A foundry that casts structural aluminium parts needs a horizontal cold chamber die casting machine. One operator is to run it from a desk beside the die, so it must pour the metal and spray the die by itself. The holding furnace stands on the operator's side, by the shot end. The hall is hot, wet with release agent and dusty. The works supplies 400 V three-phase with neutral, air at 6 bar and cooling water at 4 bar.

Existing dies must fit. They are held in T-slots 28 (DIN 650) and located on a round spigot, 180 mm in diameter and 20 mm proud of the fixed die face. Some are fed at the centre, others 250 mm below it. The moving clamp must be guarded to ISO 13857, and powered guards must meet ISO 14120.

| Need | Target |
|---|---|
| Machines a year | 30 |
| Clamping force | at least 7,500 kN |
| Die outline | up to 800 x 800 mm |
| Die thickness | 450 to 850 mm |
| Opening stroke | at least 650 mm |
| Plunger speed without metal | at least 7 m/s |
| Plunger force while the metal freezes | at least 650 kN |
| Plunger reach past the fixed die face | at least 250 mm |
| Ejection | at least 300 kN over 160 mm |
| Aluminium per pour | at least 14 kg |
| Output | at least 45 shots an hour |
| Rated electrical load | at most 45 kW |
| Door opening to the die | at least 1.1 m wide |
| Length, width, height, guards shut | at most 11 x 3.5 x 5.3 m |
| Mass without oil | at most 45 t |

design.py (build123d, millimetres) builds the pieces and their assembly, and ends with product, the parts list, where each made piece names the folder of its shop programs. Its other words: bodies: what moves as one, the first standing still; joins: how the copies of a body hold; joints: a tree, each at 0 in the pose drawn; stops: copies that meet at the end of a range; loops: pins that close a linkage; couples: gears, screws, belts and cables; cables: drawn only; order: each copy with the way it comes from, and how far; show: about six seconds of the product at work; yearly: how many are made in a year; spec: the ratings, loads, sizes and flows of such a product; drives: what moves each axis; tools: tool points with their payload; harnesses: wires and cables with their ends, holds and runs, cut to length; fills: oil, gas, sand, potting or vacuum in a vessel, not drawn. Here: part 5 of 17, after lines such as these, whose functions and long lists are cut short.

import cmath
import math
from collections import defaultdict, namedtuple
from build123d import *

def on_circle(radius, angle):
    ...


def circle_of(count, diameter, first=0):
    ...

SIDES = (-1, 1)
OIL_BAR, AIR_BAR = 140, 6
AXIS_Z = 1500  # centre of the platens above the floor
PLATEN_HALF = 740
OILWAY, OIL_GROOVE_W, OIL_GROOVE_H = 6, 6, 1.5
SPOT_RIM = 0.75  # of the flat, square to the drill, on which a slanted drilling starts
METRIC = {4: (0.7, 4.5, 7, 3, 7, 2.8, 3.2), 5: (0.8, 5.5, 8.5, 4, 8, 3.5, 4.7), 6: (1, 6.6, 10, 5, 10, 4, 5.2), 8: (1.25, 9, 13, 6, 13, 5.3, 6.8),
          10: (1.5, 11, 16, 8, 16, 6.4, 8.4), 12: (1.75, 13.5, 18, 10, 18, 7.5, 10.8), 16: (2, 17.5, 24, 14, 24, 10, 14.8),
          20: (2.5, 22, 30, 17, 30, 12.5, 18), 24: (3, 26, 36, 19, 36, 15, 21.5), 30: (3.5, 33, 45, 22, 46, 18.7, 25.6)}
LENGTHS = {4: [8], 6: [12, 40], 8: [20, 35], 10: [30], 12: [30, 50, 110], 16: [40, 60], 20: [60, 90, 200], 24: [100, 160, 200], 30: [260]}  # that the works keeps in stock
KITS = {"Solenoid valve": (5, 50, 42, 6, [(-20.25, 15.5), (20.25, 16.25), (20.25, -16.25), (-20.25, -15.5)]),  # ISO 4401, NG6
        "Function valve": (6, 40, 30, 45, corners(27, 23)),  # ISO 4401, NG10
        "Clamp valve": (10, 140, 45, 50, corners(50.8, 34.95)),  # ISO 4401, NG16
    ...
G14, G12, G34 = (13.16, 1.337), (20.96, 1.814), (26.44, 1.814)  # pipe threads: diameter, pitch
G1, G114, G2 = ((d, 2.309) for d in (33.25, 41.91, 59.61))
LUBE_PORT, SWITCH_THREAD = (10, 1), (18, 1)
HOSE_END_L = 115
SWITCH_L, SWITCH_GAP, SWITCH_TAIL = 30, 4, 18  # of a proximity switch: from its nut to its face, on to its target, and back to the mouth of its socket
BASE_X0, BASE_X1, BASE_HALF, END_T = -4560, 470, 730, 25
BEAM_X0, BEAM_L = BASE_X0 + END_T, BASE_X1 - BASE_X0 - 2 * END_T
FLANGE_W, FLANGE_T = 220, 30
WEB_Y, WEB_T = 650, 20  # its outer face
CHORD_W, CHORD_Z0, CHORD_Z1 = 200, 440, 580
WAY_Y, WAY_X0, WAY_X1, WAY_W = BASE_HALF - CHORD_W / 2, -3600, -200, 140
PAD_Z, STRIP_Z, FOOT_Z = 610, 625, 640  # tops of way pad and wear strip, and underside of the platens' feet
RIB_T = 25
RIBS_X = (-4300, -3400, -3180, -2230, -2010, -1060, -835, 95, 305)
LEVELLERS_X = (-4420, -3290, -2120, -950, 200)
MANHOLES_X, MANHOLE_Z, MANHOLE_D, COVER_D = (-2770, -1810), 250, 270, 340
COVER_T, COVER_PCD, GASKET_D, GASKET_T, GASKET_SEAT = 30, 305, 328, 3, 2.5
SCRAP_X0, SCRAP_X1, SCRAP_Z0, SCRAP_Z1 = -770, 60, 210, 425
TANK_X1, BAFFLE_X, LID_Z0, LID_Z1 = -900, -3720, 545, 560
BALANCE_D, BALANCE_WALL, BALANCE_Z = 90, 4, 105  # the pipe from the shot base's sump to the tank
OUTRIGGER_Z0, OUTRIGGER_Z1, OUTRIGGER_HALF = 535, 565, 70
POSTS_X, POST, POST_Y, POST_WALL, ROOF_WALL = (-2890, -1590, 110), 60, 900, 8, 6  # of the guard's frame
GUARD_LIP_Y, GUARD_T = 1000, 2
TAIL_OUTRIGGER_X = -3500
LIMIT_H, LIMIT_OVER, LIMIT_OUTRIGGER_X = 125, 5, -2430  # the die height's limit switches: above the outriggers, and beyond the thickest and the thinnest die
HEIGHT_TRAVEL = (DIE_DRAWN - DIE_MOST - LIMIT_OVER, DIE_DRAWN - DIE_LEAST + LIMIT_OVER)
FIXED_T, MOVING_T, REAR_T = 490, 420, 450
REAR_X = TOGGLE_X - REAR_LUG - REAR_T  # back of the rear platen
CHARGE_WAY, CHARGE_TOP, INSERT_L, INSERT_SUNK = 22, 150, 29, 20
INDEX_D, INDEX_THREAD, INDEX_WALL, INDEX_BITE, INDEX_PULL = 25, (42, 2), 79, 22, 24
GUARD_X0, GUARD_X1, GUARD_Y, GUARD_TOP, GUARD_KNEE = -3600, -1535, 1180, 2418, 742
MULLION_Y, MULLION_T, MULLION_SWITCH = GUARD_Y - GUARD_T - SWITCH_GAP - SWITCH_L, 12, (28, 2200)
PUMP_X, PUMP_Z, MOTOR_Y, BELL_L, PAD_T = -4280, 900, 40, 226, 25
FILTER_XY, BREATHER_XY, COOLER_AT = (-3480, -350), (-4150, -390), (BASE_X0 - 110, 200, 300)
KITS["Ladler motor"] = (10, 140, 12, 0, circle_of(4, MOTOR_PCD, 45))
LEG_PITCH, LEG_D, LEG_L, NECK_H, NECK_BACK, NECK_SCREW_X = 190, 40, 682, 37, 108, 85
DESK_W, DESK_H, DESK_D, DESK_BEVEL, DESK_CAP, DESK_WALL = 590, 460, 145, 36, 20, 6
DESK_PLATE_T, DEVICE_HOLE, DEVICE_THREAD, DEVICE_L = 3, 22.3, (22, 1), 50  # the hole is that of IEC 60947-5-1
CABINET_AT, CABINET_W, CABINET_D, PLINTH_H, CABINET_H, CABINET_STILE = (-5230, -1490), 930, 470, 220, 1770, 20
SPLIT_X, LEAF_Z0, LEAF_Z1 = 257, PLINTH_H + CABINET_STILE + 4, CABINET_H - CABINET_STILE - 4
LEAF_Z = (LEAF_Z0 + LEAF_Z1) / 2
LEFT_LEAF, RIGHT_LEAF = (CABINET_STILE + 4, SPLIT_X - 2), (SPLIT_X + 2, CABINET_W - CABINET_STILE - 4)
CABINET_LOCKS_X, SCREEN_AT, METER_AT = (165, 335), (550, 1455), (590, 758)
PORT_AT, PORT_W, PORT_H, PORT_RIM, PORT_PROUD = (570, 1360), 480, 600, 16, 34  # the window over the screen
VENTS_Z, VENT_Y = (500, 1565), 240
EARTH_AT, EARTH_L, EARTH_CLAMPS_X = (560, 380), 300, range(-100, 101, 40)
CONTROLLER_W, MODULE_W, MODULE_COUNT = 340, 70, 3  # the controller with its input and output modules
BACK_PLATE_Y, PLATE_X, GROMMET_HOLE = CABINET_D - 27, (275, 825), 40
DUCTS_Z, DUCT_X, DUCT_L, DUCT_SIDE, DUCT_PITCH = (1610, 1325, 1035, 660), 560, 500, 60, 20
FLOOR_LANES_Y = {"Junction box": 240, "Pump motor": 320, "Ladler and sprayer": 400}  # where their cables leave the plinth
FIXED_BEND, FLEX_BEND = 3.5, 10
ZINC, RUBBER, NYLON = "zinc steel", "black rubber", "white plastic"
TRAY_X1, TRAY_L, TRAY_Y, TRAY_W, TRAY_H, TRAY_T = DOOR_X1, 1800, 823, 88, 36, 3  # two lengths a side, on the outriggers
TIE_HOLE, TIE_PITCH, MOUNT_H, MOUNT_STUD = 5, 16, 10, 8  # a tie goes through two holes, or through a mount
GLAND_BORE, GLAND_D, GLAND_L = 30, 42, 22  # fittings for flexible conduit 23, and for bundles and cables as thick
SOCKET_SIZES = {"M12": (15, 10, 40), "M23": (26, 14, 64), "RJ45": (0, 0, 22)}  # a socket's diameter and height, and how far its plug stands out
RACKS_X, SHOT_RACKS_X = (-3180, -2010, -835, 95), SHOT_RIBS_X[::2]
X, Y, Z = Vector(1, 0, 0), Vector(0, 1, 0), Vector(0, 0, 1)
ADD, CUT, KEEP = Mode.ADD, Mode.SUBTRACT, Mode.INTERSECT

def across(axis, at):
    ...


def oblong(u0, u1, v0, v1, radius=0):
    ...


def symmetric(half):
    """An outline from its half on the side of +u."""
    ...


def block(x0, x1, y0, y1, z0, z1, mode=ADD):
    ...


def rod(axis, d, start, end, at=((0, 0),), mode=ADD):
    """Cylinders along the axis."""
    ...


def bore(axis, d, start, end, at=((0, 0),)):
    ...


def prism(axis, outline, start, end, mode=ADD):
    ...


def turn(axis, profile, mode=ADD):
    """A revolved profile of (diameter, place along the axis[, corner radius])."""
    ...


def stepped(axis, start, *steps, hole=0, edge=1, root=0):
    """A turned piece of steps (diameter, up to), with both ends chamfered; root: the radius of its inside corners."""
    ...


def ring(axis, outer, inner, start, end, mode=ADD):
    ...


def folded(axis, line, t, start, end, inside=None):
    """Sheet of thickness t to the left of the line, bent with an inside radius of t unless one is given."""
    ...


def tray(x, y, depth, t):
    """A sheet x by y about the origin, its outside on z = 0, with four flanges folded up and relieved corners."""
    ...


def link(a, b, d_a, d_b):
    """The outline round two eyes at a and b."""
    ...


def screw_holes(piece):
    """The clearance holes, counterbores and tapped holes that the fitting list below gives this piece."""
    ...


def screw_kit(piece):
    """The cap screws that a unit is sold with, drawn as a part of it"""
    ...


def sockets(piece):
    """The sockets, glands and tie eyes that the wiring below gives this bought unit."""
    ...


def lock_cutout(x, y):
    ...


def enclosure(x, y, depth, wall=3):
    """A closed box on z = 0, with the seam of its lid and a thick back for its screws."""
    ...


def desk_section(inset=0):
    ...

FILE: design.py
def make_console_shell():
    with BuildPart() as shell:
        prism(X, desk_section(), -DESK_W / 2, DESK_W / 2)
        prism(X, desk_section(DESK_WALL), 12 - DESK_W / 2, DESK_W / 2 - 12, CUT)
        prism(Z, oblong(25 - DESK_W / 2, DESK_W / 2 - 25, -172, 172, 8), -DESK_WALL, 0, CUT)
        pad = [(y - DESK_H / 2, z - DESK_D) for y, z in ((0, DESK_BEVEL), (DESK_BEVEL, 0), (DESK_BEVEL + 30, 0), (0, DESK_BEVEL + 30))]
        for s in SIDES:  # for the neck's screws
            prism(X, pad, s * NECK_SCREW_X - 10, s * NECK_SCREW_X + 10)
        screw_holes("Console shell")
    return shell.part


def make_console_cheek():
    with BuildPart() as cheek:
        prism(X, desk_section(-2), -DESK_CAP / 2, DESK_CAP / 2)
        prism(X, link((-DESK_H / 2 - 22, -22), (30 - DESK_H / 2, -35), 36, 60), -DESK_CAP / 2, DESK_CAP / 2)  # ear for the rail
        screw_holes("Console cheek")
    return cheek.part


def make_console_rail():
    with BuildPart() as rail:
        rod(X, 24, -DESK_W / 2, DESK_W / 2)
        screw_holes("Console rail")
    return rail.part


def make_console_plate():
    with BuildPart() as piece:
        prism(Z, oblong(2 - DESK_W / 2, DESK_W / 2 - 2, -192, 192, 4), 0, DESK_PLATE_T)
        screw_holes("Console plate")
    return piece.part


def device(*head):
    """A one-piece device for a 22 hole, IEC 60947-5-1: terminals, threaded barrel with the contacts, bezel and head."""
    stepped(Z, -DEVICE_L, (19, -16), (22, 0), (29.5, 9), *head, edge=0.8)


def make_selector():
    with BuildPart() as selector:
        device((23, 12))
        prism(Z, oblong(-4, 4, -14, 14, 3), 12, 25)
    return selector.part


def make_yellow_mushroom():
    with BuildPart() as mushroom:
        device((20, 16), (40, 28))
    return mushroom.part


def make_green_mushroom():
    with BuildPart() as mushroom:
        device((20, 16), (40, 28))
    return mushroom.part


def make_black_mushroom():
    with BuildPart() as mushroom:
        device((20, 16), (40, 28))
    return mushroom.part


def make_white_lamp():
    with BuildPart() as lamp:
        device((26, 17))
    return lamp.part


def make_amber_lamp():
    with BuildPart() as lamp:
        device((26, 17))
    return lamp.part


def make_green_button():
    with BuildPart() as button:
        device((23, 13))
    return button.part


def make_key_switch():
    with BuildPart() as switch:
        device((20, 14))
        block(-1, 1, -11, 11, 14, 38)
    return switch.part


def make_emergency_stop():
    with BuildPart() as piece:
        device((22, 20), (40, 38))
    return piece.part


def make_blanking_plug():
    with BuildPart() as piece:
        stepped(Z, -16, (22, 0), (29.5, 9), edge=0.8)
        ring(Z, 23, 20, -DESK_PLATE_T - 2, -DESK_PLATE_T - 0.05)  # its claws
    return piece.part


def make_switch_nut():
    with BuildPart() as piece:
        stepped(Z, 0, (29, 6), hole=22, edge=0.5)
    return piece.part


# --- Control cabinet


def make_cabinet_plinth():
    # Open at the back for the mains, and notched at the right for the machine's cables
    with BuildPart() as plinth:
        folded(Z, [(45, CABINET_D - 5), (5, CABINET_D - 5), (5, 20), (CABINET_W - 5, 20), (CABINET_W - 5, CABINET_D - 5), (CABINET_W - 45, CABINET_D - 5)], 3, 0, PLINTH_H)
        for y in FLOOR_LANES_Y.values():
            prism(X, oblong(y - 28, y + 28, -20, 60, 15), CABINET_W - 8, CABINET_W - 5, CUT)
        screw_holes("Cabinet plinth")
    return plinth.part


def make_cabinet_shell():
    with BuildPart() as shell:
        w, d = CABINET_W, CABINET_D
        folded(Z, [(w - CABINET_STILE, 0), (w, 0), (w, d), (0, d), (0, 0), (CABINET_STILE, 0)], GUARD_T, PLINTH_H + GUARD_T, CABINET_H - GUARD_T)
        for z in VENTS_Z:
            prism(X, oblong(VENT_Y - 62, VENT_Y + 62, z - 62, z + 62, 2), 0, GUARD_T, CUT)
        screw_holes("Cabinet shell")
    return shell.part


def cabinet_lid():
    half = CABINET_W / 2
    folded(X, [(0, CABINET_STILE), (0, 0), (CABINET_D, 0)], GUARD_T, CABINET_STILE + 1 - half, half - CABINET_STILE - 1)
    prism(Z, oblong(-half, half, 5, CABINET_D, 4), 0, GUARD_T)


def make_cabinet_floor():
    with BuildPart() as piece:
        cabinet_lid()
        screw_holes("Cabinet floor")
    return piece.part


def make_cabinet_roof():
    with BuildPart() as roof:
        cabinet_lid()
        screw_holes("Cabinet roof")
    return roof.part


def make_cabinet_left_door():
    with BuildPart() as door:
        tray(LEFT_LEAF[1] - LEFT_LEAF[0], LEAF_Z1 - LEAF_Z0, 20, GUARD_T)
        lock_cutout(sum(LEFT_LEAF) / 2 - CABINET_LOCKS_X[0], 0)
        screw_holes("Cabinet left door")
    return door.part


def make_cabinet_right_door():
    with BuildPart() as door:
        middle = sum(RIGHT_LEAF) / 2
        tray(RIGHT_LEAF[1] - RIGHT_LEAF[0], LEAF_Z1 - LEAF_Z0, 20, GUARD_T)
        lock_cutout(middle - CABINET_LOCKS_X[1], 0)
        for (x, z), w, h in ((SCREEN_AT, 230, 136), (METER_AT, 100, 70)):
            prism(Z, oblong(middle - x - w / 2, middle - x + w / 2, z - LEAF_Z - h / 2, z - LEAF_Z + h / 2, 1), 0, GUARD_T, CUT)
        screw_holes("Cabinet right door")
    return door.part


def make_window_rim():
    with BuildPart() as rim:
        tray(PORT_W, PORT_H, PORT_PROUD, GUARD_T)
        prism(Z, oblong(PORT_RIM - PORT_W / 2, PORT_W / 2 - PORT_RIM, PORT_RIM - PORT_H / 2, PORT_H / 2 - PORT_RIM, 3), 0, GUARD_T, CUT)
    return rim.part


def make_window_door():
    with BuildPart() as door:
        w, h = PORT_W / 2 - PORT_RIM - 4, PORT_H / 2 - PORT_RIM - 4
        prism(Z, oblong(-w, w, -h, h, 4), -3, 0)
        prism(Z, oblong(22 - w, w - 22, 32 - h, h - 32, 12), -3, 0, CUT)
        screw_holes("Window door")
    return door.part


def make_window_pane():
    with BuildPart() as pane:
        w, h = PORT_W / 2 - PORT_RIM - 20, PORT_H / 2 - PORT_RIM - 28
        prism(Z, oblong(-w, w, -h, h, 12), 0, 2)
    return pane.part


def instrument(w, h, cut_w, cut_h, deep):
    prism(Z, oblong(-w / 2, w / 2, -h / 2, h / 2, 4), 0, 8)
    block(0.2 - cut_w / 2, cut_w / 2 - 0.2, 0.2 - cut_h / 2, cut_h / 2 - 0.2, -deep, 0)
    block(20 - w / 2, w / 2 - 20, 16 - h / 2, h / 2 - 16, 7, 8, CUT)


def make_touch_screen():
    with BuildPart() as screen:
        instrument(262, 160, 230, 136, 40)
        screw_holes("Touch screen")
    return screen.part


def make_panel_meter():
    with BuildPart() as meter:
        instrument(130, 85, 100, 70, 60)
        screw_holes("Panel meter")
    return meter.part


def make_digital_indicator():
    with BuildPart() as indicator:
        stepped(Z, -DEVICE_L, (19, -16), (22, 1), edge=0.8)
        prism(Z, oblong(-30, 30, -22, 22, 3), 0, 12)
    return indicator.part


def make_filter_fan():
    with BuildPart() as fan:
        prism(Z, oblong(-75, 75, -75, 75, 5), 0, 8)
        prism(Z, oblong(-61.8, 61.8, -61.8, 61.8, 4), -55, 0)
        for y in range(-54, 55, 12):
            block(-60, 60, y - 3, y + 3, 3, 8, CUT)
        screw_holes("Filter fan")
    return fan.part


def make_isolator_handle():
    with BuildPart() as handle:
        prism(Z, oblong(-40, 40, -70, 70, 6), 0, 14)
        stepped(Z, -GUARD_T - 90, (58, 0), (50, 26))
        prism(Z, oblong(-8, 8, -45, 30, 5), 26, 48)
        screw_holes("Isolator handle")
    return handle.part


def make_light_tower():
    with BuildPart() as tower:
        stepped(Z, 0, (70, 8), (22, 185), (42, 235), (40, 237), (42, 285), (40, 287), (42, 340))
        screw_holes("Light tower")
    return tower.part


def make_eye_bolt():
    with BuildPart() as bolt:
        stepped(Z, -17, (10, 0), (25, 8))
        with Locations(Pos(0, 0, 24) * Rot(90, 0, 0)):
            Torus(17.5, 5)
    return bolt.part


def make_door_sill():
    # The doors shut against it
    with BuildPart() as sill:
        block(40, CABINET_W - 40, 0, 3, 0, 40)
    return sill.part


def make_cabinet_mullion():
    # The locks' cams catch behind its arms
    with BuildPart() as piece:
        left, right = (x - SPLIT_X + s * 15 for x, s in zip(CABINET_LOCKS_X, SIDES))
        low, high, arm = PLINTH_H + GUARD_T, CABINET_H - GUARD_T, (LEAF_Z - 45, LEAF_Z - 15)
        prism(Y, [(-20, low), (20, low), (20, arm[0], 5), (right, arm[0], 5), (right, arm[1], 5), (20, arm[1], 5), (20, high),
                  (-20, high), (-20, arm[1], 5), (left, arm[1], 5), (left, arm[0], 5), (-20, arm[0], 5)], GUARD_Y - MULLION_Y - 6, GUARD_Y - MULLION_Y)
    return piece.part


def make_grommet():
    with BuildPart() as piece:
        inside, flange, lip = GLAND_BORE, GROMMET_HOLE + 10, GROMMET_HOLE + 2
        turn(Z, [(inside, -3), (flange, -3), (flange, 0), (GROMMET_HOLE, 0), (GROMMET_HOLE, GUARD_T), (lip, GUARD_T), (GROMMET_HOLE - 2, GUARD_T + 4), (inside, GUARD_T + 4)])
    return piece.part


def make_plate_bearer():
    with BuildPart() as bearer:
        block(40, CABINET_W - 40, BACK_PLATE_Y, CABINET_D - GUARD_T, -12.5, 12.5)
        screw_holes("Plate bearer")
    return bearer.part


def make_mounting_plate():
    with BuildPart() as piece:
        prism(Y, oblong(*PLATE_X, 300, 1690, 5), -3, 0)
        screw_holes("Mounting plate")
    return piece.part


def make_mounting_rail():
    with BuildPart() as rail:
        prism(X, symmetric([(13.5, 0), (13.5, 6.5), (17.5, 6.5), (17.5, 7.5), (12.5, 7.5), (12.5, 1)]), -250, 250)
        screw_kit("Mounting rail")
    return rail.part


def make_wiring_duct():
    with BuildPart() as piece:
        block(-DUCT_L / 2, DUCT_L / 2, -DUCT_SIDE / 2, DUCT_SIDE / 2, 0, DUCT_SIDE)
        block(-DUCT_L / 2, DUCT_L / 2, 2 - DUCT_SIDE / 2, DUCT_SIDE / 2 - 2, 2, DUCT_SIDE - 2, CUT)
        with Locations((0, 0, DUCT_SIDE / 2 + 2)):
            with GridLocations(DUCT_PITCH, 0, DUCT_L // DUCT_PITCH, 1):
                Box(12, DUCT_SIDE, DUCT_SIDE - 16, mode=CUT)
        sockets("Wiring duct")
    return piece.part


def rail_device(w, h, d):
    """Its lips take the flanges of a 35 rail, IEC 60715."""
    prism(X, symmetric([(h / 2, 2), (h / 2, 0.7 * d), (0.3 * h, 0.7 * d), (0.3 * h, d)]), -w / 2, w / 2)
    prism(X, symmetric([(13.6, 2), (13.6, 6.4), (17.6, 6.4), (17.6, 7.6)]), -w / 2, w / 2, CUT)


def make_pump_contactor():
    with BuildPart() as contactor:
        rail_device(55, 114, 135)
    return contactor.part


def make_overload_relay():
    with BuildPart() as relay:
        rail_device(55, 90, 120)
    return relay.part


def make_branch_breaker():
    with BuildPart() as breaker:
        rail_device(54, 85, 76)
    return breaker.part


def make_power_supply():
    with BuildPart() as supply:
        rail_device(85, 125, 135)
    return supply.part


def make_controller():
    with BuildPart() as controller:
        rail_device(CONTROLLER_W, 100, 78)
        for k in range(1, MODULE_COUNT + 1):  # the seams between its modules
            x = CONTROLLER_W / 2 - k * MODULE_W
            block(x - 0.5, x + 0.5, -50, 50, 54, 78, CUT)
    return controller.part


def make_safety_relay():
    with BuildPart() as relay:
        rail_device(45, 100, 118)
    return relay.part


def make_earth_bar():
    with BuildPart() as piece:
        block(-EARTH_L / 2, EARTH_L / 2, -10, 10, 0, 4)
        block(20 - EARTH_L / 2, EARTH_L / 2 - 20, -7, 7, 4, 16)
        rod(Z, 10, 16, 22, [(x, 0) for x in EARTH_CLAMPS_X])
        screw_kit("Earth bar")
    return piece.part


def make_window_knob():
    with BuildPart() as piece:
        turn(Z, [(0, -3), (6, -3), (6, 0), (14, 0), (12, 12), (22, 16, 2), (22, 25, 5), (0, 25)])
    return piece.part


def make_terminal_row():
    with BuildPart() as row:
        rail_device(430, 52, 48)
    return row.part


def plate_unit(w, h, d):
    block(-w / 2, w / 2, -h / 2, h / 2, 0, d)
    block(-w / 2, w / 2, -h / 2 - 16, h / 2 + 16, 0, 4)


def make_main_breaker():
    with BuildPart() as breaker:
        plate_unit(76, 130, 92)
        screw_kit("Main breaker")
    return breaker.part


def make_ladler_inverter():
    with BuildPart() as inverter:
        plate_unit(72, 150, 140)
        screw_kit("Ladler inverter")
    return inverter.part


# --- Fittings at the fixed platen


def make_bar_lock_valve_block():
    with BuildPart() as piece:
        block(-65, 65, -172, 172, 0, 60)
        block(-65, 65, 172, 182, 0, 75)
        screw_holes("Bar lock valve block")
    return piece.part


def make_die_terminal_box():
    with BuildPart() as piece:
        enclosure(120, 125, 70)
        bore(X, 10, -60, -58, [(s * 48, z) for s in SIDES for z in (12, 45)])  # sunk screw heads
        screw_holes("Die terminal box")
        sockets("Die terminal box")
    return piece.part


def make_work_lamp():
    with BuildPart() as lamp:
        stepped(Z, 0, (70, 6), (18, 100))
        with Locations(Pos(0, 0, 135) * Rot(0, 0, 30)):
            Cylinder(55, 70, rotation=(90, 0, 0))
        screw_holes("Work lamp")
        sockets("Work lamp")
    return lamp.part


def make_splash_guard():
    with BuildPart() as guard:
        folded(Z, [(0, -85), (0, 0), (72, 0)], 3, 1220, 1500)
        screw_holes("Splash guard")
    return guard.part


def make_tip_oiler():
    with BuildPart() as oiler:
        block(-40, 40, -35, 35, 0, 40)
        screw_kit("Tip oiler")
        sockets("Tip oiler")
    return oiler.part


# --- The fitting list: every copy's place, body, fastening and step, in the order of assembly.
PLACES, BODIES, HOLES, THREADS = defaultdict(list), defaultdict(list), defaultdict(list), defaultdict(list)
JOINS, CABLES, JOINTS, DRIVES, STOPS, LOOPS, COUPLES, FLOWS = [], [], [], [], [], [], [], []
SOCKETS, HARNESSES = defaultdict(list), []
REACH = 800  # how far a piece comes, unless its step says otherwise
STEPS = [[]]  # the order, and the groups that are being built aside
NOW = {"body": "frame", "frame": Location()}
BODIES["frame"] = []
OIL_POINTS, SWITCHES = defaultdict(list), {}
End, Corner = namedtuple("End", "at out body fitting", defaults=[0]), namedtuple("Corner", "at body radius")
FREE = math.inf
LIFTING_EYE = {"platen": (42, 4.5), "plate": (24, 3), "manifold": (20, 2.5), "link": (16, 2), "block": (12, 1.75)}  # threads for eye bolts
PLUGS = {G12: "Screw plug", G2: "Large screw plug"}


def onto(body, frame=None):
    """What follows belongs to this body, and is given in this frame."""
    NOW.update(body=body, frame=frame or Location())


def moving_with(body):
    """What follows belongs to this body, in the same frame."""
    NOW["body"] = body


def numbers(vector):
    return [round(c, 4) + 0.0 for c in vector]


def point(p, frame=None):
    return ((frame or NOW["frame"]) * Pos(Vector(p))).position


def heading(way, frame=None):
    return point(way, frame) - point((0, 0, 0), frame)


def facing(at, z_dir, x_dir=None):
    """A place whose own z points along z_dir."""
    return Plane(Vector(at), x_dir=x_dir or (Y if abs(Vector(z_dir).X) > 0.99 else X), z_dir=z_dir).location


def step(names, way, travel=None, **more):
    moves = {"path": [numbers(heading(move)) for move in way]} if isinstance(way, list) else {"from": numbers(heading(way).normalized()), "travel": travel or REACH}
    STEPS[-1].append({"put": names, **(moves if STEPS[-1] else {}), **more})


def lay(piece, *places):
    names = [f"{piece}-{len(PLACES[piece]) + k + 1}" for k in range(len(places))]
    PLACES[piece] += [NOW["frame"] * place for place in places]
    BODIES[NOW["body"]] += names
    return names


def fit(piece, *places, way=Z, travel=None, **joins):
    """Puts copies on in one step, coming from way; weld=, press= and so on name what each is joined to."""
    names = lay(piece, *places)
    step(names, way, travel)
    for kind, others in joins.items():
        JOINS.extend([name, other, kind] for name in names for other in ([others] if isinstance(others, str) else others))
    return names[0] if len(names) == 1 else names


def fit_unit(place, parts, way=Z, travel=None):
    """A bought unit that moves: its (piece, body) pairs go on in one step."""
    before, names = NOW["body"], []
    for piece, body in parts:
        moving_with(body)
        names += lay(piece, place)
    moving_with(before)
    step(names, way, travel)
    return names


def aside():
    STEPS.append([])


def bring(group, way=Z, travel=None):
    """Puts on what was built aside."""
    steps = STEPS.pop()
    STEPS[-1].append({"group": group, "steps": steps})
    step(["@" + group], way, travel)


def own(copy, at, way):
    """The piece of a copy, with a point and a direction in its own coordinates."""
    piece, _, number = copy.rpartition("-")
    frame = PLACES[piece][int(number) - 1].inverse() * NOW["frame"]
    return piece, point(at, frame), heading(way, frame)


def drill(copy, kind, d, depth, mouth, way):
    piece, mouth, way = own(copy, mouth, way)
    middle = mouth + way * depth / 2
    if not any(d == h[1] and (Vector(h[3]) + Vector(h[4]) * h[2] / 2 - middle).length < 0.01 for h in HOLES[piece]):
        HOLES[piece].append((kind, d, depth, tuple(numbers(mouth)), tuple(round(c, 8) for c in way)))


def thread(copy, male, d, pitch, depth, mouth, way):
    piece, mouth, way = own(copy, mouth, way)
    entry = {"male": male, "d": d, "pitch": pitch, "from": numbers(mouth), "to": numbers(mouth + way * depth)}
    if entry not in THREADS[piece]:
        THREADS[piece].append(entry)


def threaded(male, female, d, pitch, depth, mouth, way):
    """Two pieces that screw together."""
    thread(male, True, d, pitch, depth, mouth, way)
    thread(female, False, d, pitch, depth, mouth, way)


def screws(d, seats, out, grip, through, into, sunk=0, deep=None, kind="Screw", bought=False, then=None, hole=None):
    """Screws at the seats on the face of into, which looks toward out; they clamp grip of through. sunk: depth of the counterbore; bought: into is sold with its threads;
    then: the move or moves that take them clear once they are out of their holes; hole: the clearance hole, if it is not the medium one."""
    pitch, clearance, head = METRIC[d][:3]
    length = min(LENGTHS[d], key=lambda n: abs(n - grip - (deep or 1.5 * d) - 0.01))
    seats, out = [Vector(s) for s in seats], Vector(out)
    for seat in seats:
        for copy in [through] if isinstance(through, str) else through:
            drill(copy, "clearance", hole or clearance, grip, seat + out * grip, -out)
            if sunk:
                drill(copy, "counterbore", head + 2, sunk, seat + out * (grip + sunk), -out)
        drill(into, f"M{d}", d, length - grip + 3 * pitch, seat, -out)
        if bought:
            thread(into, False, d, pitch, length - grip + 2 * pitch, seat, -out)
    free = length + sunk + 2 - (0 if through else grip)
    moves = [out * free, *(then if isinstance(then, list) else [then])]
    return fit(f"{kind} M{d}x{length}", *(facing(seat + out * grip, out) for seat in seats), way=moves if then else out, travel=free)


def kit_threads(name, piece, place, into, bought=False, stack=0):
    """The threads of the screws that a unit is sold with; bought: into is sold with its threads; stack: the height of what lies between it and into."""
    d, length, grip, _, places = KITS[piece]
    pitch, down, bite, sheet = METRIC[d][0], heading(-Z, place), length - grip - stack, stack * (stack < d)
    for seat in [point((*at, -stack), place) for at in places]:
        thread(name, True, d, pitch, bite + sheet, seat - down * sheet, down)
        drill(into, f"M{d}", d, bite + 3 * pitch, seat, down)
        if bought:
            thread(into, False, d, pitch, bite + 2 * pitch, seat, down)


def fit_with_kit(piece, place, into, way, travel=None, bought=False, stack=0):
    """Fixes a unit with the screws that it is sold with."""
    name = fit(piece, place, way=way, travel=travel)
    kit_threads(name, piece, place, into, bought, stack)
    return name


def panel_device(piece, panel, thick, at, out):
    """A device in a 22 hole, drawn tight by its ring nut from behind; a blanking plug snaps in."""
    drill(panel, "clearance", DEVICE_HOLE, thick, at, -out)
    if piece == "Blanking plug":
        return fit(piece, facing(at, out, X), way=out, snap=panel)
    name = fit(piece, facing(at, out, X), way=out)
    thread(name, True, *DEVICE_THREAD, 15, at, -out)
    thread(fit("Switch nut", facing(at - out * thick, -out), way=-out), False, *DEVICE_THREAD, 6, at - out * thick, -out)
    return name

def screw_in(piece, size, depth, seat, out, into, x_dir=None, then=None):
    """A fitting whose threaded stub points down its own z, into a port; then: the moves that take it clear."""
    name = fit(piece, facing(seat, out, x_dir), way=[Vector(out) * (depth + 2), *then] if then else out, travel=depth + 2)
    drill(into, "port", size[0], depth + math.ceil(3 * size[1]), seat, -Vector(out))
    threaded(name, into, *size, depth, seat, -Vector(out))
    return name


def set_screw(hub, axis, out, tip, rim, travel, then=None):
    """It goes through a hub and bears on a shaft or key; tip and rim are measured from the point on the axis."""
    fit("Set screw", facing(axis + out * (tip + 16), out), way=[out * travel, then] if then else out, travel=travel)
    drill(hub, "M8", 8, rim - tip + 1, axis + out * rim, -out)
    thread(hub, False, 8, METRIC[8][0], rim - tip, axis + out * rim, -out)


def passage(copy, d, depth, mouth, way):
    drill(copy, "passage", d, depth, mouth, way)


def drilling(copy, d, mouth, end):
    """A passage between two points; a slanted one starts outside the face."""
    way = (Vector(end) - Vector(mouth)).normalized()
    steep = max(abs(c) for c in way)
    lead = 0 if steep > 0.9999 else d
    passage(copy, d, round((Vector(end) - Vector(mouth)).length + lead, 1), Vector(mouth) - way * lead, way)


def spotted(copy, d, mouth, end):
    """A slanted drilling that starts on a spot face, sunk until its whole floor lies in the metal."""
    way, wide = (Vector(end) - Vector(mouth)).normalized(), d + 2 * SPOT_RIM
    sunk = math.ceil(wide / 2 * math.tan(math.acos(max(abs(c) for c in way))) + 0.5)
    drill(copy, "start", wide, wide + sunk, Vector(mouth) - way * wide, way)
    drilling(copy, d, mouth, end)


def plugged(copy, d, mouth, end):
    """A cross drilling and its plug."""
    drilling(copy, d, mouth, end)
    size, plug = next(entry for entry in PLUGS.items() if entry[0][0] - entry[0][1] > d)
    screw_in(plug, size, 14, mouth, (Vector(mouth) - Vector(end)).normalized(), copy)


def cartridge_valve(piece, seat, into, at, out, beyond):
    """beyond: how far from the face the port under its nose is drilled."""
    for d, depth in (seat[:2], seat[2:4]):
        drill(into, "seat", d, depth, at, -out)
    passage(into, seat[4], beyond, at, -out)
    return fit(piece, facing(at, out), way=out)


def flow(inlet, outlet, clear, of="mineral oil", bar=OIL_BAR):
    FLOWS.append({"of": of, "bar": bar, "in": numbers(point(inlet)), "out": numbers(point(outlet)), "bore": clear})


def tapped(copy, size, depth, mouth, way):
    """A thread that stays empty, or takes the union of a pipe."""
    drill(copy, "port", size[0], depth + math.ceil(3 * size[1]), mouth, way)
    thread(copy, False, *size, depth, mouth, way)


def line_end(at, out, body=None):
    """Where a line ends, and the way at which it leaves there."""
    return End(point(at), heading(out).normalized(), body or NOW["body"])


def port(copy, size, at, out, d=0, depth=0):
    """A port for a pipe, and its drilling if that is not there yet."""
    tapped(copy, size, 16 if size[0] > 20 else min(size[0], 12), at, -out)
    if d:
        passage(copy, d, depth, at, -out)
    return line_end(at, out)


def hose_end(at, out, size):
    """The place where a hose leaves its crimped end."""
    return line_end(Vector(at) + out * HOSE_END_L, out)._replace(fitting=round(size[0]))


def hose_port(copy, at, out, large=True):
    """A port for the crimped end of a hose."""
    size = G1 if large else G12
    tapped(copy, size, 16, at, -out)
    return hose_end(at, out, size)


def insert_check(copy, at, out, sunk):
    """A check valve that is screwed down into a port, and lets oil into the block."""
    seat = Vector(at) - out * sunk
    tapped(copy, G1, sunk + INSERT_L, at, -out)
    thread(fit("Insert check valve", facing(seat, out), way=out, travel=sunk + 2 * INSERT_L), True, *G1, INSERT_L, seat, -out)


def oil_point(group, copy, at, out, depth):
    end = port(copy, LUBE_PORT, at, out, OILWAY, depth)
    OIL_POINTS[group, 1 if end.at.Y > 0 else -1].append(end)


def proximity_switch(into, seat, out, wall, sunk=0):
    """A switch that looks through a wall; gives its copy."""
    seat = Vector(seat)
    name = fit("Proximity switch", facing(seat, out), way=out, travel=SWITCH_L + sunk + 2)
    drill(into, "port", SWITCH_THREAD[0], wall, seat, -out)
    if sunk:
        drill(into, "counterbore", 32, sunk, seat + out * sunk, -out)
    threaded(name, into, *SWITCH_THREAD, min(wall, SWITCH_L), seat, -out)
    return name


def seal(piece, place):
    """A seal is worked into its groove by hand."""
    STEPS[-1].append({"put": lay(piece, place), "in_place": "opened"})


def spigot_seal(piece, spigot, at):
    """An O-ring, stretched over the floor of its groove."""
    seal(piece, facing(at, X))
    JOINS.append([f"{piece}-{len(PLACES[piece])}", spigot, "press"])


def joint(name, kind, on, moves, at, axis, travel=None, **more):
    JOINTS.append({"name": name, "type": kind, "on": on, "moves": moves, "at": numbers(point(at)), "axis": numbers(heading(axis)), **({"range": list(travel)} if travel else {}), **more})


def drive(name, by, rated, speed, peak=None, brake=False):
    DRIVES.append({"joint": name, "by": list(by), "rated": round(rated), "peak": round(peak or rated), "speed": speed, "brake": brake})


def thrust(piston, rod_d=0, bar=OIL_BAR):
    return bar / 10 * math.pi / 4 * (piston ** 2 - rod_d ** 2)


def index_bolt(name, seat, out, holder, locked, rise):
    """It sits in holder and enters locked, which has a second hole, at rise from the first, for the other shot position."""
    seat = Vector(seat)
    parts = fit_unit(facing(seat, out), [("Index bolt", NOW["body"]), ("Index bolt pin", name)], way=out, travel=INDEX_WALL + INDEX_BITE + 2)
    drill(holder, "port", INDEX_THREAD[0], 36, seat, -out)
    threaded(parts[0], holder, *INDEX_THREAD, 30, seat, -out)
    drill(holder, "index", INDEX_D, INDEX_WALL, seat, -out)
    for z in (0, rise):
        drill(locked, "index", INDEX_D, INDEX_BITE + 4, seat - out * INDEX_WALL + Z * z, -out)
    joint(name, "slide", NOW["body"], name, seat, out, (0, INDEX_PULL), holds_by=parts)
    STOPS.extend({"joint": name, "at": at, "between": parts} for at in (0, INDEX_PULL))


def to(x=None, y=None, z=None, on=None, r=None):
    """The next corner of a line. A coordinate that is left out stays, and ... stands for that of the line's end.
    on: the body that carries the line from here; r: the radius of this bend, if it is not the line's own, or FREE where it hangs loose."""
    return Corner((x, y, z), on, r)


def lead(end, corner, radius):
    """The bend by which a line turns from its end toward the nearest corner, unless that lies straight ahead."""
    if end.out.get_angle(corner.at - end.at) < 0.5:
        return []
    at = end.at
    for _ in range(8):
        at = end.at + end.out * (1 + radius * math.tan(math.radians(end.out.get_angle(corner.at - at)) / 2))
    return [Corner(at, end.body, radius)]


def line(d, finish, start, end, *way, bend=FIXED_BEND):
    """A pipe or hose that runs straight between round bends."""
    local, marks = NOW["frame"].inverse(), [Corner(start.at, start.body, 0)]
    at, goal = point(start.at, local), point(end.at, local)
    for corner in way:
        at = [old if new is None else last if new is ... else new for old, new, last in zip(at, corner.at, goal)]
        if (point(at) - marks[-1].at).length > 0.01:
            marks.append(Corner(point(at), corner.body or marks[-1].body, corner.radius or bend * d))
    marks.append(Corner(end.at, end.body, 0))
    marks[1:1] = lead(start, marks[1], bend * d)
    marks[-1:-1] = lead(end, marks[-2], bend * d)
    seat = lambda side: side.at - side.out * (HOSE_END_L if side.fitting else 0)
    through = [(start.body, seat(start), start.out)]
    for before, corner, after in zip(marks, marks[1:], marks[2:]):
        come, go = (corner.at - before.at).normalized(), (after.at - corner.at).normalized()
        angle = come.get_angle(go)
        if angle > 0.5 and corner.radius != FREE:
            inward, parts = (go - come * go.dot(come)).normalized(), math.ceil(angle / 31)
            centre = corner.at + (inward - come * math.tan(math.radians(angle) / 2)) * corner.radius
            for cos, sin in (on_circle(1, angle * k / parts) for k in range(parts + 1)):
                through.append((corner.body, centre + (come * sin - inward * cos) * corner.radius, come * cos + inward * sin))
    through = [mark for mark, after in zip(through, [*through[1:], (end.body, end.at)]) if (after[1] - mark[1]).length > 0.5]
    CABLES.append({"d": d, "finish": finish, "through": [[body, numbers(at), numbers(out)] for body, at, out in (*through, (end.body, seat(end), -end.out))]})
    for side in (start, end):
        if side.fitting:  # nut, nipple and crimped sleeve
            for size, first, last in ((side.fitting + 12, 0, 14), (side.fitting + 6, 14, 45), (max(d, side.fitting) + 8, 45, HOSE_END_L)):
                ferrule(size, side, first - HOSE_END_L, last - HOSE_END_L)


def ferrule(d, end, first, last):
    """A union nut or crimped sleeve on the end of a line."""
    line(d, ZINC, End(end.at + end.out * first, end.out, end.body), End(end.at + end.out * last, -end.out, end.body))


def pipe(d, start, end, *way):
    """Steel tube, with a union nut at each end."""
    line(d, ZINC, start, end, *way)
    for side in (start, end):
        ferrule(round(1.45 * d), side, 0, d)


def hose(d, start, end, *way):
    line(d, RUBBER, start, end, *way, bend=FLEX_BEND)


def splice(d, at, way, body=None):
    """Where a pipe goes on along way as a hose of diameter d: the pipe's end and the hose's."""
    hose_side = line_end(at, way, body)
    ferrule(d + 8, hose_side, 0, 2 * d)
    return line_end(at, -way, body), hose_side


# --- Wiring. A harness is a tree of runs between stations: its ends, and the ties, glands and breakouts that hold it
CORE_COLOURS = {5: "brown white blue black grey".split(), 8: "white brown green yellow grey pink blue red".split()}  # by the pins of M12 plugs, IEC 61076-2-101
WIRE_D = {0.5: 1.72, 0.75: 2.33, 1.5: 2.99, 2.5: 3.6, 4: 4.2, 6: 4.78, 16: 7.3, 35: 10.09}
ANGLED = 20, 8  # from a socket's mouth to the axis of an angled M12 plug's cable, and on to where that leaves it


class Station:
    """An end or a hold. start: where the free length begins, and way: its direction there. A bundle on a face lies half its size toward up."""

    def __init__(self, name, on, start, way, words, up=None, row=None):
        self.name, self.on, self.start, self.way, self.words, self.up, self.row, self.pins = name, on, start, way, words, up, row, []

    def pin(self, label=None):
        """A plug's pin, a device's terminal by its mark, or the next free terminal of a row."""
        if self.row is None:
            return str(label or 1)
        label = str(label or len(self.pins) + 1)
        self.pins += [label] * (label not in self.pins)
        return label


def place_of(copy):
    piece, _, number = copy.rpartition("-")
    return PLACES[piece][int(number) - 1]


def in_order(copy, steps=None):
    """The steps that put a copy on, from the outermost group inward: (list, index)."""
    steps = steps or STEPS[0]
    for k, entry in enumerate(steps):
        if copy in entry.get("put", ()):
            return [(steps, k)]
        if "group" in entry and (inner := in_order(copy, entry["steps"])):
            return [(steps, next(j for j, later in enumerate(steps) if later.get("put") == ["@" + entry["group"]])), *inner]


def put_after(copy):
    """Moves the last step to just behind the one that puts copy on."""
    last = STEPS[0].pop()
    steps, k = in_order(copy)[-1]
    steps.insert(k + 1, last)


def on_unit(copy, at, out, d, height, along=None):
    """A socket or gland of diameter d on a bought unit, or a tie eye."""
    piece, top, out = own(copy, Vector(at) + out * height, out)
    if not any((place.position - top).length < 0.01 for place, *_ in SOCKETS[piece]):
        SOCKETS[piece].append((facing(top, out, own(copy, at, along)[2] if along else Plane((0, 0, 0), z_dir=out).x_dir), d, height))


def plug(name, on, by, at, out, exit=None, socket=True, **words):
    """A plug on a unit; at and out are in the unit's own coordinates. exit: the way in which the cable leaves an angled plug, in the present frame."""
    (d, height, length), place, frame = SOCKET_SIZES[by.split()[0]], place_of(on), NOW["frame"]
    exit, NOW["frame"] = exit and heading(Vector(exit)).normalized(), place
    if socket and d:
        on_unit(on, at, out, d, height)
    mouth, out = point(Vector(at) + out * height * socket), heading(out)
    NOW["frame"] = frame
    start = mouth + (out * ANGLED[0] + exit * ANGLED[1]) * length / 40 if exit else mouth + out * length
    return Station(name, on, start, exit or out, {"on": on, "by": by, "at": numbers(mouth), "out": numbers(out), "exit": exit and numbers(exit), "keyed": "numbered marker sleeve", **words})


def switch_plug(name, exit=None, **words):
    return plug(name, SWITCHES[name], "M12 4", (0, 0, SWITCH_TAIL), Z, exit, socket=False, **words)


def wire_end(name, on, by, at, out, row=None, pitch=5, levels=1, axis=None, **words):
    """Terminals that stand in a row, a ring on a stud along axis, a hose fitting or a unit's own lead."""
    words.update({"row": numbers(heading(axis))} if axis else {})
    at, out, behind = point(at), heading(out).normalized(), {"ferrule": 5, "screw": 2, "spring": 2, "ring": 11}.get(by.split()[0], 0)
    return Station(name, on, at + out * behind, out, {**({"on": on} if on else {}), "by": by, "at": numbers(at), "along" if by == "strip" else "out": numbers(out), **words}, row=row and (heading(row), pitch, levels))


def hold(on, at, along, up=None, **words):
    return Station(None, on, point(at), heading(along).normalized(), words, up and heading(up).normalized())


def fork(at, along):
    return hold(None, at, Vector(along))


def tied(on, at, up, along, wall=0):
    """A tie that draws the bundle onto a face; wall: the thickness in which it has its two holes."""
    for s in SIDES if wall else ():
        drill(on, "tie", TIE_HOLE, wall, Vector(at) + up.cross(along).normalized() * s * TIE_PITCH / 2, -up)
    return hold(on, at, along, up, tie=on)


def edge_tie(on, at, up, along, wall):
    """A tie through one hole, round a bundle that lies along the edge of a plate."""
    drill(on, "tie", TIE_HOLE + 1, wall, Vector(at) - up * 9 - up.cross(along) * wall / 2, up.cross(along))
    return hold(on, at, along, up, tie=on)


def tie_eye(on, at, up, along):
    on_unit(on, at, up, 0, MOUNT_H, along)
    return tied(on, Vector(at) + up * MOUNT_H, up, along)


def with_body_of(copy):
    moving_with(next(body for body, names in BODIES.items() if copy in names))


def tie_mount(on, at, up, along):
    """Screwed into a tapped hole: before the guards go on, or as soon as its piece is there."""
    with_body_of(on)
    at, up, along = Vector(at), Vector(up).normalized(), Vector(along)
    mount = fit("Tie mount", facing(at, up, along), way=up, travel=MOUNT_STUD + 2)
    drill(on, "M6", 6, MOUNT_STUD + 3, at, -up)
    thread(mount, True, 6, 1, MOUNT_STUD, at, -up)
    put_after(max(on, conduit, key=lambda copy: in_order(copy)[0][1]))
    return tied(mount, Vector(at) + up * MOUNT_H, up, along)


def box_gland(on, at, out, wall, bore=GLAND_BORE):
    """A gland in the wall of a bought box."""
    on_unit(on, at, out, bore + GLAND_D - GLAND_BORE, GLAND_L)
    drill(on, "cable hole", bore, GLAND_L + wall, Vector(at) + out * GLAND_L, -out)
    return hold(on, Vector(at) + out * (GLAND_L - wall) / 2, out, by=on)


def grommet(on, at, inward, wall=GUARD_T, way=None):
    """It snaps into a sheet from the face at, and grips what goes through it; a thicker wall is spot-faced."""
    with_body_of(on)
    if wall > GUARD_T:
        drill(on, "counterbore", GROMMET_HOLE + 12, wall - GUARD_T, at, inward)
    at = Vector(at) + inward * (wall - GUARD_T)
    drill(on, "cable hole", GROMMET_HOLE, GUARD_T, at, inward)
    name = fit("Grommet", facing(at, inward), way=way or -inward, travel=250, snap=on)
    put_after(on)
    return hold(name, Vector(at) + inward * 1.5, inward, by=name)


def earth_stud(name, on, at, up, out):
    with_body_of(on)
    stud = fit("Earth stud", facing(at, up), way=up, travel=20, weld=on)
    put_after(on)
    return wire_end(name, stud, "ring M6", Vector(at) + up * 2, out, axis=up)


def rounded(points, radius):
    """Points along a way whose corners are rounded as far as its legs allow, and its length."""
    legs = [b - a for a, b in zip(points, points[1:])]
    halves = [0, *(math.tan(math.radians(min(a.get_angle(b), 170)) / 2) for a, b in zip(legs, legs[1:])), 0]
    marks, length = [], sum(leg.length for leg in legs)
    for k, (corner, come, go) in enumerate(zip(points[1:], legs, legs[1:]), 1):
        if halves[k] > 0.01:
            r = min(radius, come.length / (halves[k - 1] + halves[k]), go.length / (halves[k] + halves[k + 1]))
            come, go = come.normalized(), go.normalized()
            length -= 2 * r * (halves[k] - math.atan(halves[k]))
            middle = corner + (go - come).normalized() * r * (math.hypot(1, halves[k]) - 1)
            marks += [corner - come * r * halves[k], middle, corner + go * r * halves[k]] if halves[k] > 0.3 else [middle]
    return [mark for before, mark in zip([points[0], *marks], marks) if min((mark - before).length, (mark - points[-1]).length) > 8], length


class Harness:
    """after: the copy or group behind whose step it is laid."""

    def __init__(self, name, after):
        self.name, self.after, self.runs, self.lines, self.wires, self.cables = name, after, [], [], [], []
        HARNESSES.append(self)

    def run(self, *way, **words):
        """Stations, with the corners between them. A number is the free length of a loop; other runs are cut to their way. Gives the last station."""
        stations = [k for k, entry in enumerate(way) if isinstance(entry, Station)]
        for a, b in zip(stations, stations[1:]):
            self.runs.append((way[a], way[b], way[a + 1:b], NOW["frame"], words))
        return way[-1]

    def comb(self, way, ends, lane, along, back, on=False, **words):
        """A trunk that comes by way and goes on along a lane, with a breakout a little before each end; lane: a point of it; on: it goes on after the last end."""
        ends = sorted(ends, key=lambda end: point(end.start, NOW["frame"].inverse()).dot(along))
        before = None
        for end in ends:
            abreast = Vector(lane) + along * (point(end.start, NOW["frame"].inverse()) - Vector(lane)).dot(along)
            if (on or end is not ends[-1]) and (before is None or (abreast - before).length > 15):
                way, before = [self.run(*way, fork(abreast - along * back, along), **words)], abreast
            self.run(*way, to(*abreast), end, **({"dressed": True} if "in" in words else words))
        return way

    def wire(self, net, first, last, mm2, colour, amps):
        """first and last: an end, or an end and the mark of its terminal."""
        (a, pin_a), (b, pin_b) = (side if isinstance(side, tuple) else (side, None) for side in (first, last))
        self.wires.append([net, f"{a.name}.{a.pin(pin_a)}", f"{b.name}.{b.pin(pin_b)}", f"{mm2} mm2 {colour}", amps])
        self.lines.append((a, b, 1.63 if "PTFE" in colour else WIRE_D[mm2], 0))

    def cable(self, kind, a, b, cores=None, amps=0.1):
        """cores: the net on each pin of b, with its amps and colour if they differ. A plug at a has the same pins; a row of terminals gives its next free ones."""
        (name, d, bend), entries = kind, []
        for k, (pin, net) in enumerate((cores or {}).items(), 1):
            net, load, *colour = net if isinstance(net, tuple) else (net, amps)
            m12 = b.words["by"] in ("M12 4", "M12 8")
            colour = colour[0] if colour else "green-yellow" if net == "PE" else CORE_COLOURS[5 if int(b.words["by"][4:]) < 8 else 8][pin - 1] if m12 else f"black no. {k}"
            entries.append([net, a.pin(None if a.row and isinstance(pin, int) else pin), b.pin(pin), colour, 0 if net == "PE" else load])
        self.cables.append({"kind": name, "d": d, "from": a.name, "to": b.name, **({"cores": entries} if entries else {})})
        self.lines.append((a, b, d, bend * d))

    def between(self, a, b, came=None):
        """The runs from a to b."""
        if a is b:
            return []
        for k, (first, last, *_) in enumerate(self.runs):
            if k != came and a in (first, last) and (rest := self.between(last if a is first else first, b, k)) is not None:
                return [k, *rest]

    def later(self, station):
        """What is not there when the harness is laid is plugged or tied at the step that brings the two together."""
        laid = in_order(self.after)
        for depth, ((steps, k), (_, own_step)) in enumerate(zip(in_order(station.on), laid)) if station.on else ():
            if k != own_step:
                return {"after": steps[max(k, own_step)]["put"][-1]} if k > own_step or depth + 1 < len(laid) else {}
        return {}

    def written(self):
        carried, size, ends, holds, runs = defaultdict(list), defaultdict(float), {}, {}, []
        for a, b, d, bend in self.lines:
            for k in self.between(a, b):
                carried[k].append((d, bend))
        across = {}
        for k, (a, b, _, _, words) in enumerate(self.runs):
            ds, cover = sorted(d for d, _ in carried[k]), words.get("cover", "")
            bare = ds[0] if len(ds) == 1 else max(1.2 * math.hypot(*ds), sum(ds[-2:]))
            across[k] = int(cover.split()[-1]) * 1.3 + 1 if "conduit" in cover else bare + (2 if cover and cover != "ties" else 0)
            size[a], size[b] = max(size[a], across[k]), max(size[b], across[k])
        for station in size:
            if station.name and station.words.get("out", station.words.get("along")):
                ends[station.name] = {key: value for key, value in {**self.later(station), **station.words}.items() if value}
                if station.row:
                    (row, pitch, levels), at = station.row, Vector(station.words["at"])
                    columns = math.ceil(len(station.pins) / levels)
                    ends[station.name].update(row=numbers(row), pins={mark: numbers(at + row * pitch * (k // levels - (columns - 1) / 2) + row.cross(station.way) * 9 * (k % levels - (levels - 1) / 2)) for k, mark in enumerate(station.pins)})
            else:
                station.name = f"{'t' if station.on else 'y'}{len(holds) + 1}"
                station.start += station.up * size[station] / 2 if station.up else Vector()
                holds[station.name] = {**self.later(station), **station.words, "at": numbers(station.start), "along": numbers(station.way)}
        for k, (a, b, way, frame, words) in enumerate(self.runs):
            cut = next((entry for entry in way if not isinstance(entry, Corner)), None)
            at, goal, marks = point(a.start, frame.inverse()), point(b.start, frame.inverse()), [a.start]
            for corner in (entry for entry in way if isinstance(entry, Corner)):
                at = [old if new is None else last if new is ... else new for old, new, last in zip(at, corner.at, goal)]
                marks += [point(at, frame)] if min((point(at, frame) - other).length for other in (marks[-1], b.start)) > 0.5 else []
            marks.append(b.start)
            thickest, bend = max(d for d, _ in carried[k]), max(bend for _, bend in carried[k])
            dressed = "in" in words or "dressed" in words and not bend
            radius = (1.1 if dressed else 1.5) * (max(bend, 2 * (across[k] if words.get("cover", "ties") != "ties" else thickest)) + across[k] / 2)
            for station, index, nearest in ((a, 1, marks[1]), (b, -1, marks[-2])):
                out = station.way if station.name in ends and station.words["by"] != "strip" else station.way * math.copysign(1, station.way.dot(nearest - station.start))
                reach = (nearest - station.start).length
                if (aslant := out.get_angle(nearest - station.start)) > (12 if dressed else 2):
                    marks.insert(index, station.start + out * min(max(radius * math.tan(math.radians(min(aslant * 1.2, 110)) / 2) + 4, 0.3 * reach * dressed), 0.6 * reach + 10))
            points, length = (marks[1:-1], 0) if dressed else rounded(marks, radius)
            words = {**{key: value for key, value in words.items() if key != "dressed"}, **({"dressed": True} if dressed else {})}
            runs.append({"via": [a.name, cut or (0 if dressed else math.ceil(1.003 * length + 1) if points else round(length + 0.4)), *map(numbers, points), b.name], **words})
        return {"name": self.name, "after": self.after, "ends": ends, "holds": holds, "runs": runs, "wires": self.wires, "cables": self.cables}


def copies(piece, shape):
    return [place * shape for place in PLACES[piece]]


# Clamp base: welded, stress relieved, then milled on its pads and seats
onto("frame")
TURNED = {-1: Rot(0, 0, 180), 1: Location()}  # a piece drawn for the far side, on either side
trays, door_floors = {}, {}
base_flange = {-1: fit("Base flange", Pos(BEAM_X0, FLANGE_W / 2 - BASE_HALF, FLANGE_T / 2))}
base_rear = fit("Base rear plate", Pos(BASE_X0, 0, 0), weld=base_flange[-1])
base_flange[1] = fit("Base flange", Pos(BEAM_X0, BASE_HALF - FLANGE_W / 2, FLANGE_T / 2) * Rot(180, 0, 0), weld=base_rear)
base_front = fit("Base front plate", Pos(BASE_X1 - END_T, 0, 0), weld=base_flange.values())
base_web = {s: fit("Far base web" if s > 0 else "Base web", Pos(BEAM_X0, s * (WEB_Y - WEB_T / 2), 0), weld=[base_flange[s], base_rear, base_front]) for s in SIDES}
tank_floor = fit("Tank floor", Pos(BEAM_X0, 0, FLANGE_T), weld=[*base_web.values(), base_rear])
tank_wall = fit("Base bulkhead", Pos(TANK_X1, 0, 0), weld=[*base_web.values(), tank_floor])
front_bulkhead = fit("Base bulkhead", Pos(SCRAP_X1 + WEB_T, 0, 0), weld=base_web.values())
balance_pipe = fit("Balance pipe", Pos(0, 0, BALANCE_Z), way=X, travel=1500, weld=[tank_wall, front_bulkhead, base_front])
fit("Tank baffle", Pos(BAFFLE_X, 0, 0), weld=base_web.values())
tray_ledge = fit("Base rib", Pos((SCRAP_X0 + SCRAP_X1 - FLANGE_T - CHORD_Z0) / 2, WEB_Y - WEB_T - BASE_HALF, SCRAP_Z0 - RIB_T / 2) * Rot(0, 90, 0), weld=base_web[1])  # lies flat under the drip tray's far end
base_chord, way_pad, platen_seat, outriggers, ribs = {}, {}, {}, {}, {}
for s in SIDES:
    ribs[s] = fit("Base rib", *(Pos(x, 0, 0) * TURNED[s] for x in RIBS_X), weld=base_web[s])
    base_chord[s] = fit("Base chord", Pos(BEAM_X0, s * WAY_Y, (CHORD_Z0 + CHORD_Z1) / 2), weld=[base_web[s], base_rear, base_front])
    way_pad[s] = fit("Way pad", Pos(WAY_X0, s * WAY_Y, CHORD_Z1), weld=base_chord[s])
    platen_seat[s] = fit("Platen seat", Pos(0, s * WAY_Y, CHORD_Z1), weld=base_chord[s])
    tapped(platen_seat[s], LIFTING_EYE["plate"], 40, (185, s * (WAY_Y - 40), FOOT_Z), -Z)
    for x in (TAIL_OUTRIGGER_X, *POSTS_X, *([LIMIT_OUTRIGGER_X] if s > 0 else [])):
        outriggers[s, x] = fit("Long outrigger", Pos(x, 0, 0) * TURNED[s], weld=base_chord[s])
    door_floors[s] = fit("Door floor", Pos(sum(POSTS_X[1:]) / 2, 0, OUTRIGGER_Z1) * TURNED[s], weld=[outriggers[s, x] for x in POSTS_X[1:]])
    for k, bearers_x in enumerate(((TAIL_OUTRIGGER_X, *POSTS_X[:2]), POSTS_X[1:])):
        trays[s, k] = fit("Cable tray", Pos(TRAY_X1 - (2 - k) * TRAY_L, s * TRAY_Y, OUTRIGGER_Z1), weld=[outriggers[s, x] for x in bearers_x])
for x in RACKS_X:
    fit("Pipe rack", Pos(x, BASE_HALF, 0), way=Y, weld=ribs[1][RIBS_X.index(x)])
tank_lid = fit("Tank lid", Pos(BEAM_X0, 0, LID_Z0), weld=[*base_chord.values(), base_rear, tank_wall])
# One switch meets the rear platen's back edge and the other its front edge, so each sees metal only at its own end of the travel
LIMITS_X = {TAIL_OUTRIGGER_X: round(REAR_X) + HEIGHT_TRAVEL[0], LIMIT_OUTRIGGER_X: round(REAR_X) + REAR_T + HEIGHT_TRAVEL[1]}
LIMIT_Y = PLATEN_HALF + SWITCH_GAP + SWITCH_L
switch_lugs = [fit("Switch lug", Pos(x, LIMIT_Y - 12, OUTRIGGER_Z1), weld=outriggers[1, on]) for on, x in LIMITS_X.items()]
pump_pad = fit("Pump pad", Pos(PUMP_X, MOTOR_Y - BELL_L / 2, LID_Z1), weld=tank_lid)
wear_strip = {}
for s in SIDES:
    levellers = [(x, s * (WEB_Y + 40), FLANGE_T) for x in LEVELLERS_X]
    fit("Nut M24", *(Pos(at) for at in levellers), way=Y * s)
    screws(24, levellers, Z, 130, [], base_flange[s], deep=FLANGE_T, kind="Bolt", then=[Z * 30, Y * s * 400])
    wear_strip[s] = fit("Wear strip", Pos(WAY_X0, s * WAY_Y, PAD_Z))
    screws(8, [(x, s * WAY_Y, PAD_Z) for x in range(WAY_X0 + 100, WAY_X1, 640)], Z, 6, wear_strip[s], way_pad[s], sunk=9)


def manhole(piece, at, out, web):
    """A tank's cover on its gasket; the screws are set in thread sealant."""
    fit("Cover gasket", facing(at, out), way=out)
    lid = fit(piece, facing(at, out), way=out)
    screws(10, [Vector(at) + Vector(u, 0, v) for u, v in circle_of(6, COVER_PCD)], out, COVER_T - 12, lid, web, sunk=12, deep=12)
    return lid


manhole("Manhole cover", (MANHOLES_X[0], -WEB_Y, MANHOLE_Z), -Y, base_web[-1])
drain_cover = manhole("Drain cover", (MANHOLES_X[1], -WEB_Y, MANHOLE_Z), -Y, base_web[-1])
DRAIN_AT = (MANHOLES_X[1] + 90, -WEB_Y - COVER_T, MANHOLE_Z - 20)
screw_in("Drain valve", G1, 16, DRAIN_AT, -Y, drain_cover, x_dir=Z)
passage(drain_cover, 20, COVER_T, DRAIN_AT, Y)
return_filter = fit("Return filter", Pos(*FILTER_XY, LID_Z1) * Rot(0, 0, 180))
drill(tank_lid, "clearance", 170, LID_Z1 - LID_Z0, (*FILTER_XY, LID_Z1), -Z)
screws(10, [(FILTER_XY[0], FILTER_XY[1] + s * 110, LID_Z1) for s in SIDES], Z, 14, return_filter, tank_lid)
fit("Drip tray", Pos((SCRAP_X0 + SCRAP_X1) / 2, -17.5, SCRAP_Z0), way=-Y, travel=1450, rests=[base_web[-1], tray_ledge])

# Fixed platen
onto("frame")
fixed_platen = fit("Fixed platen", Pos(0, 0, AXIS_Z))
for s in SIDES:
    tapped(fixed_platen, LIFTING_EYE["platen"], 65, (200, s * 450, AXIS_Z + PLATEN_HALF), -Z)
    screws(24, [(x, s * (WAY_Y + 40), FOOT_Z) for x in (125, 245, 365)], Z, 50, fixed_platen, platen_seat[s])
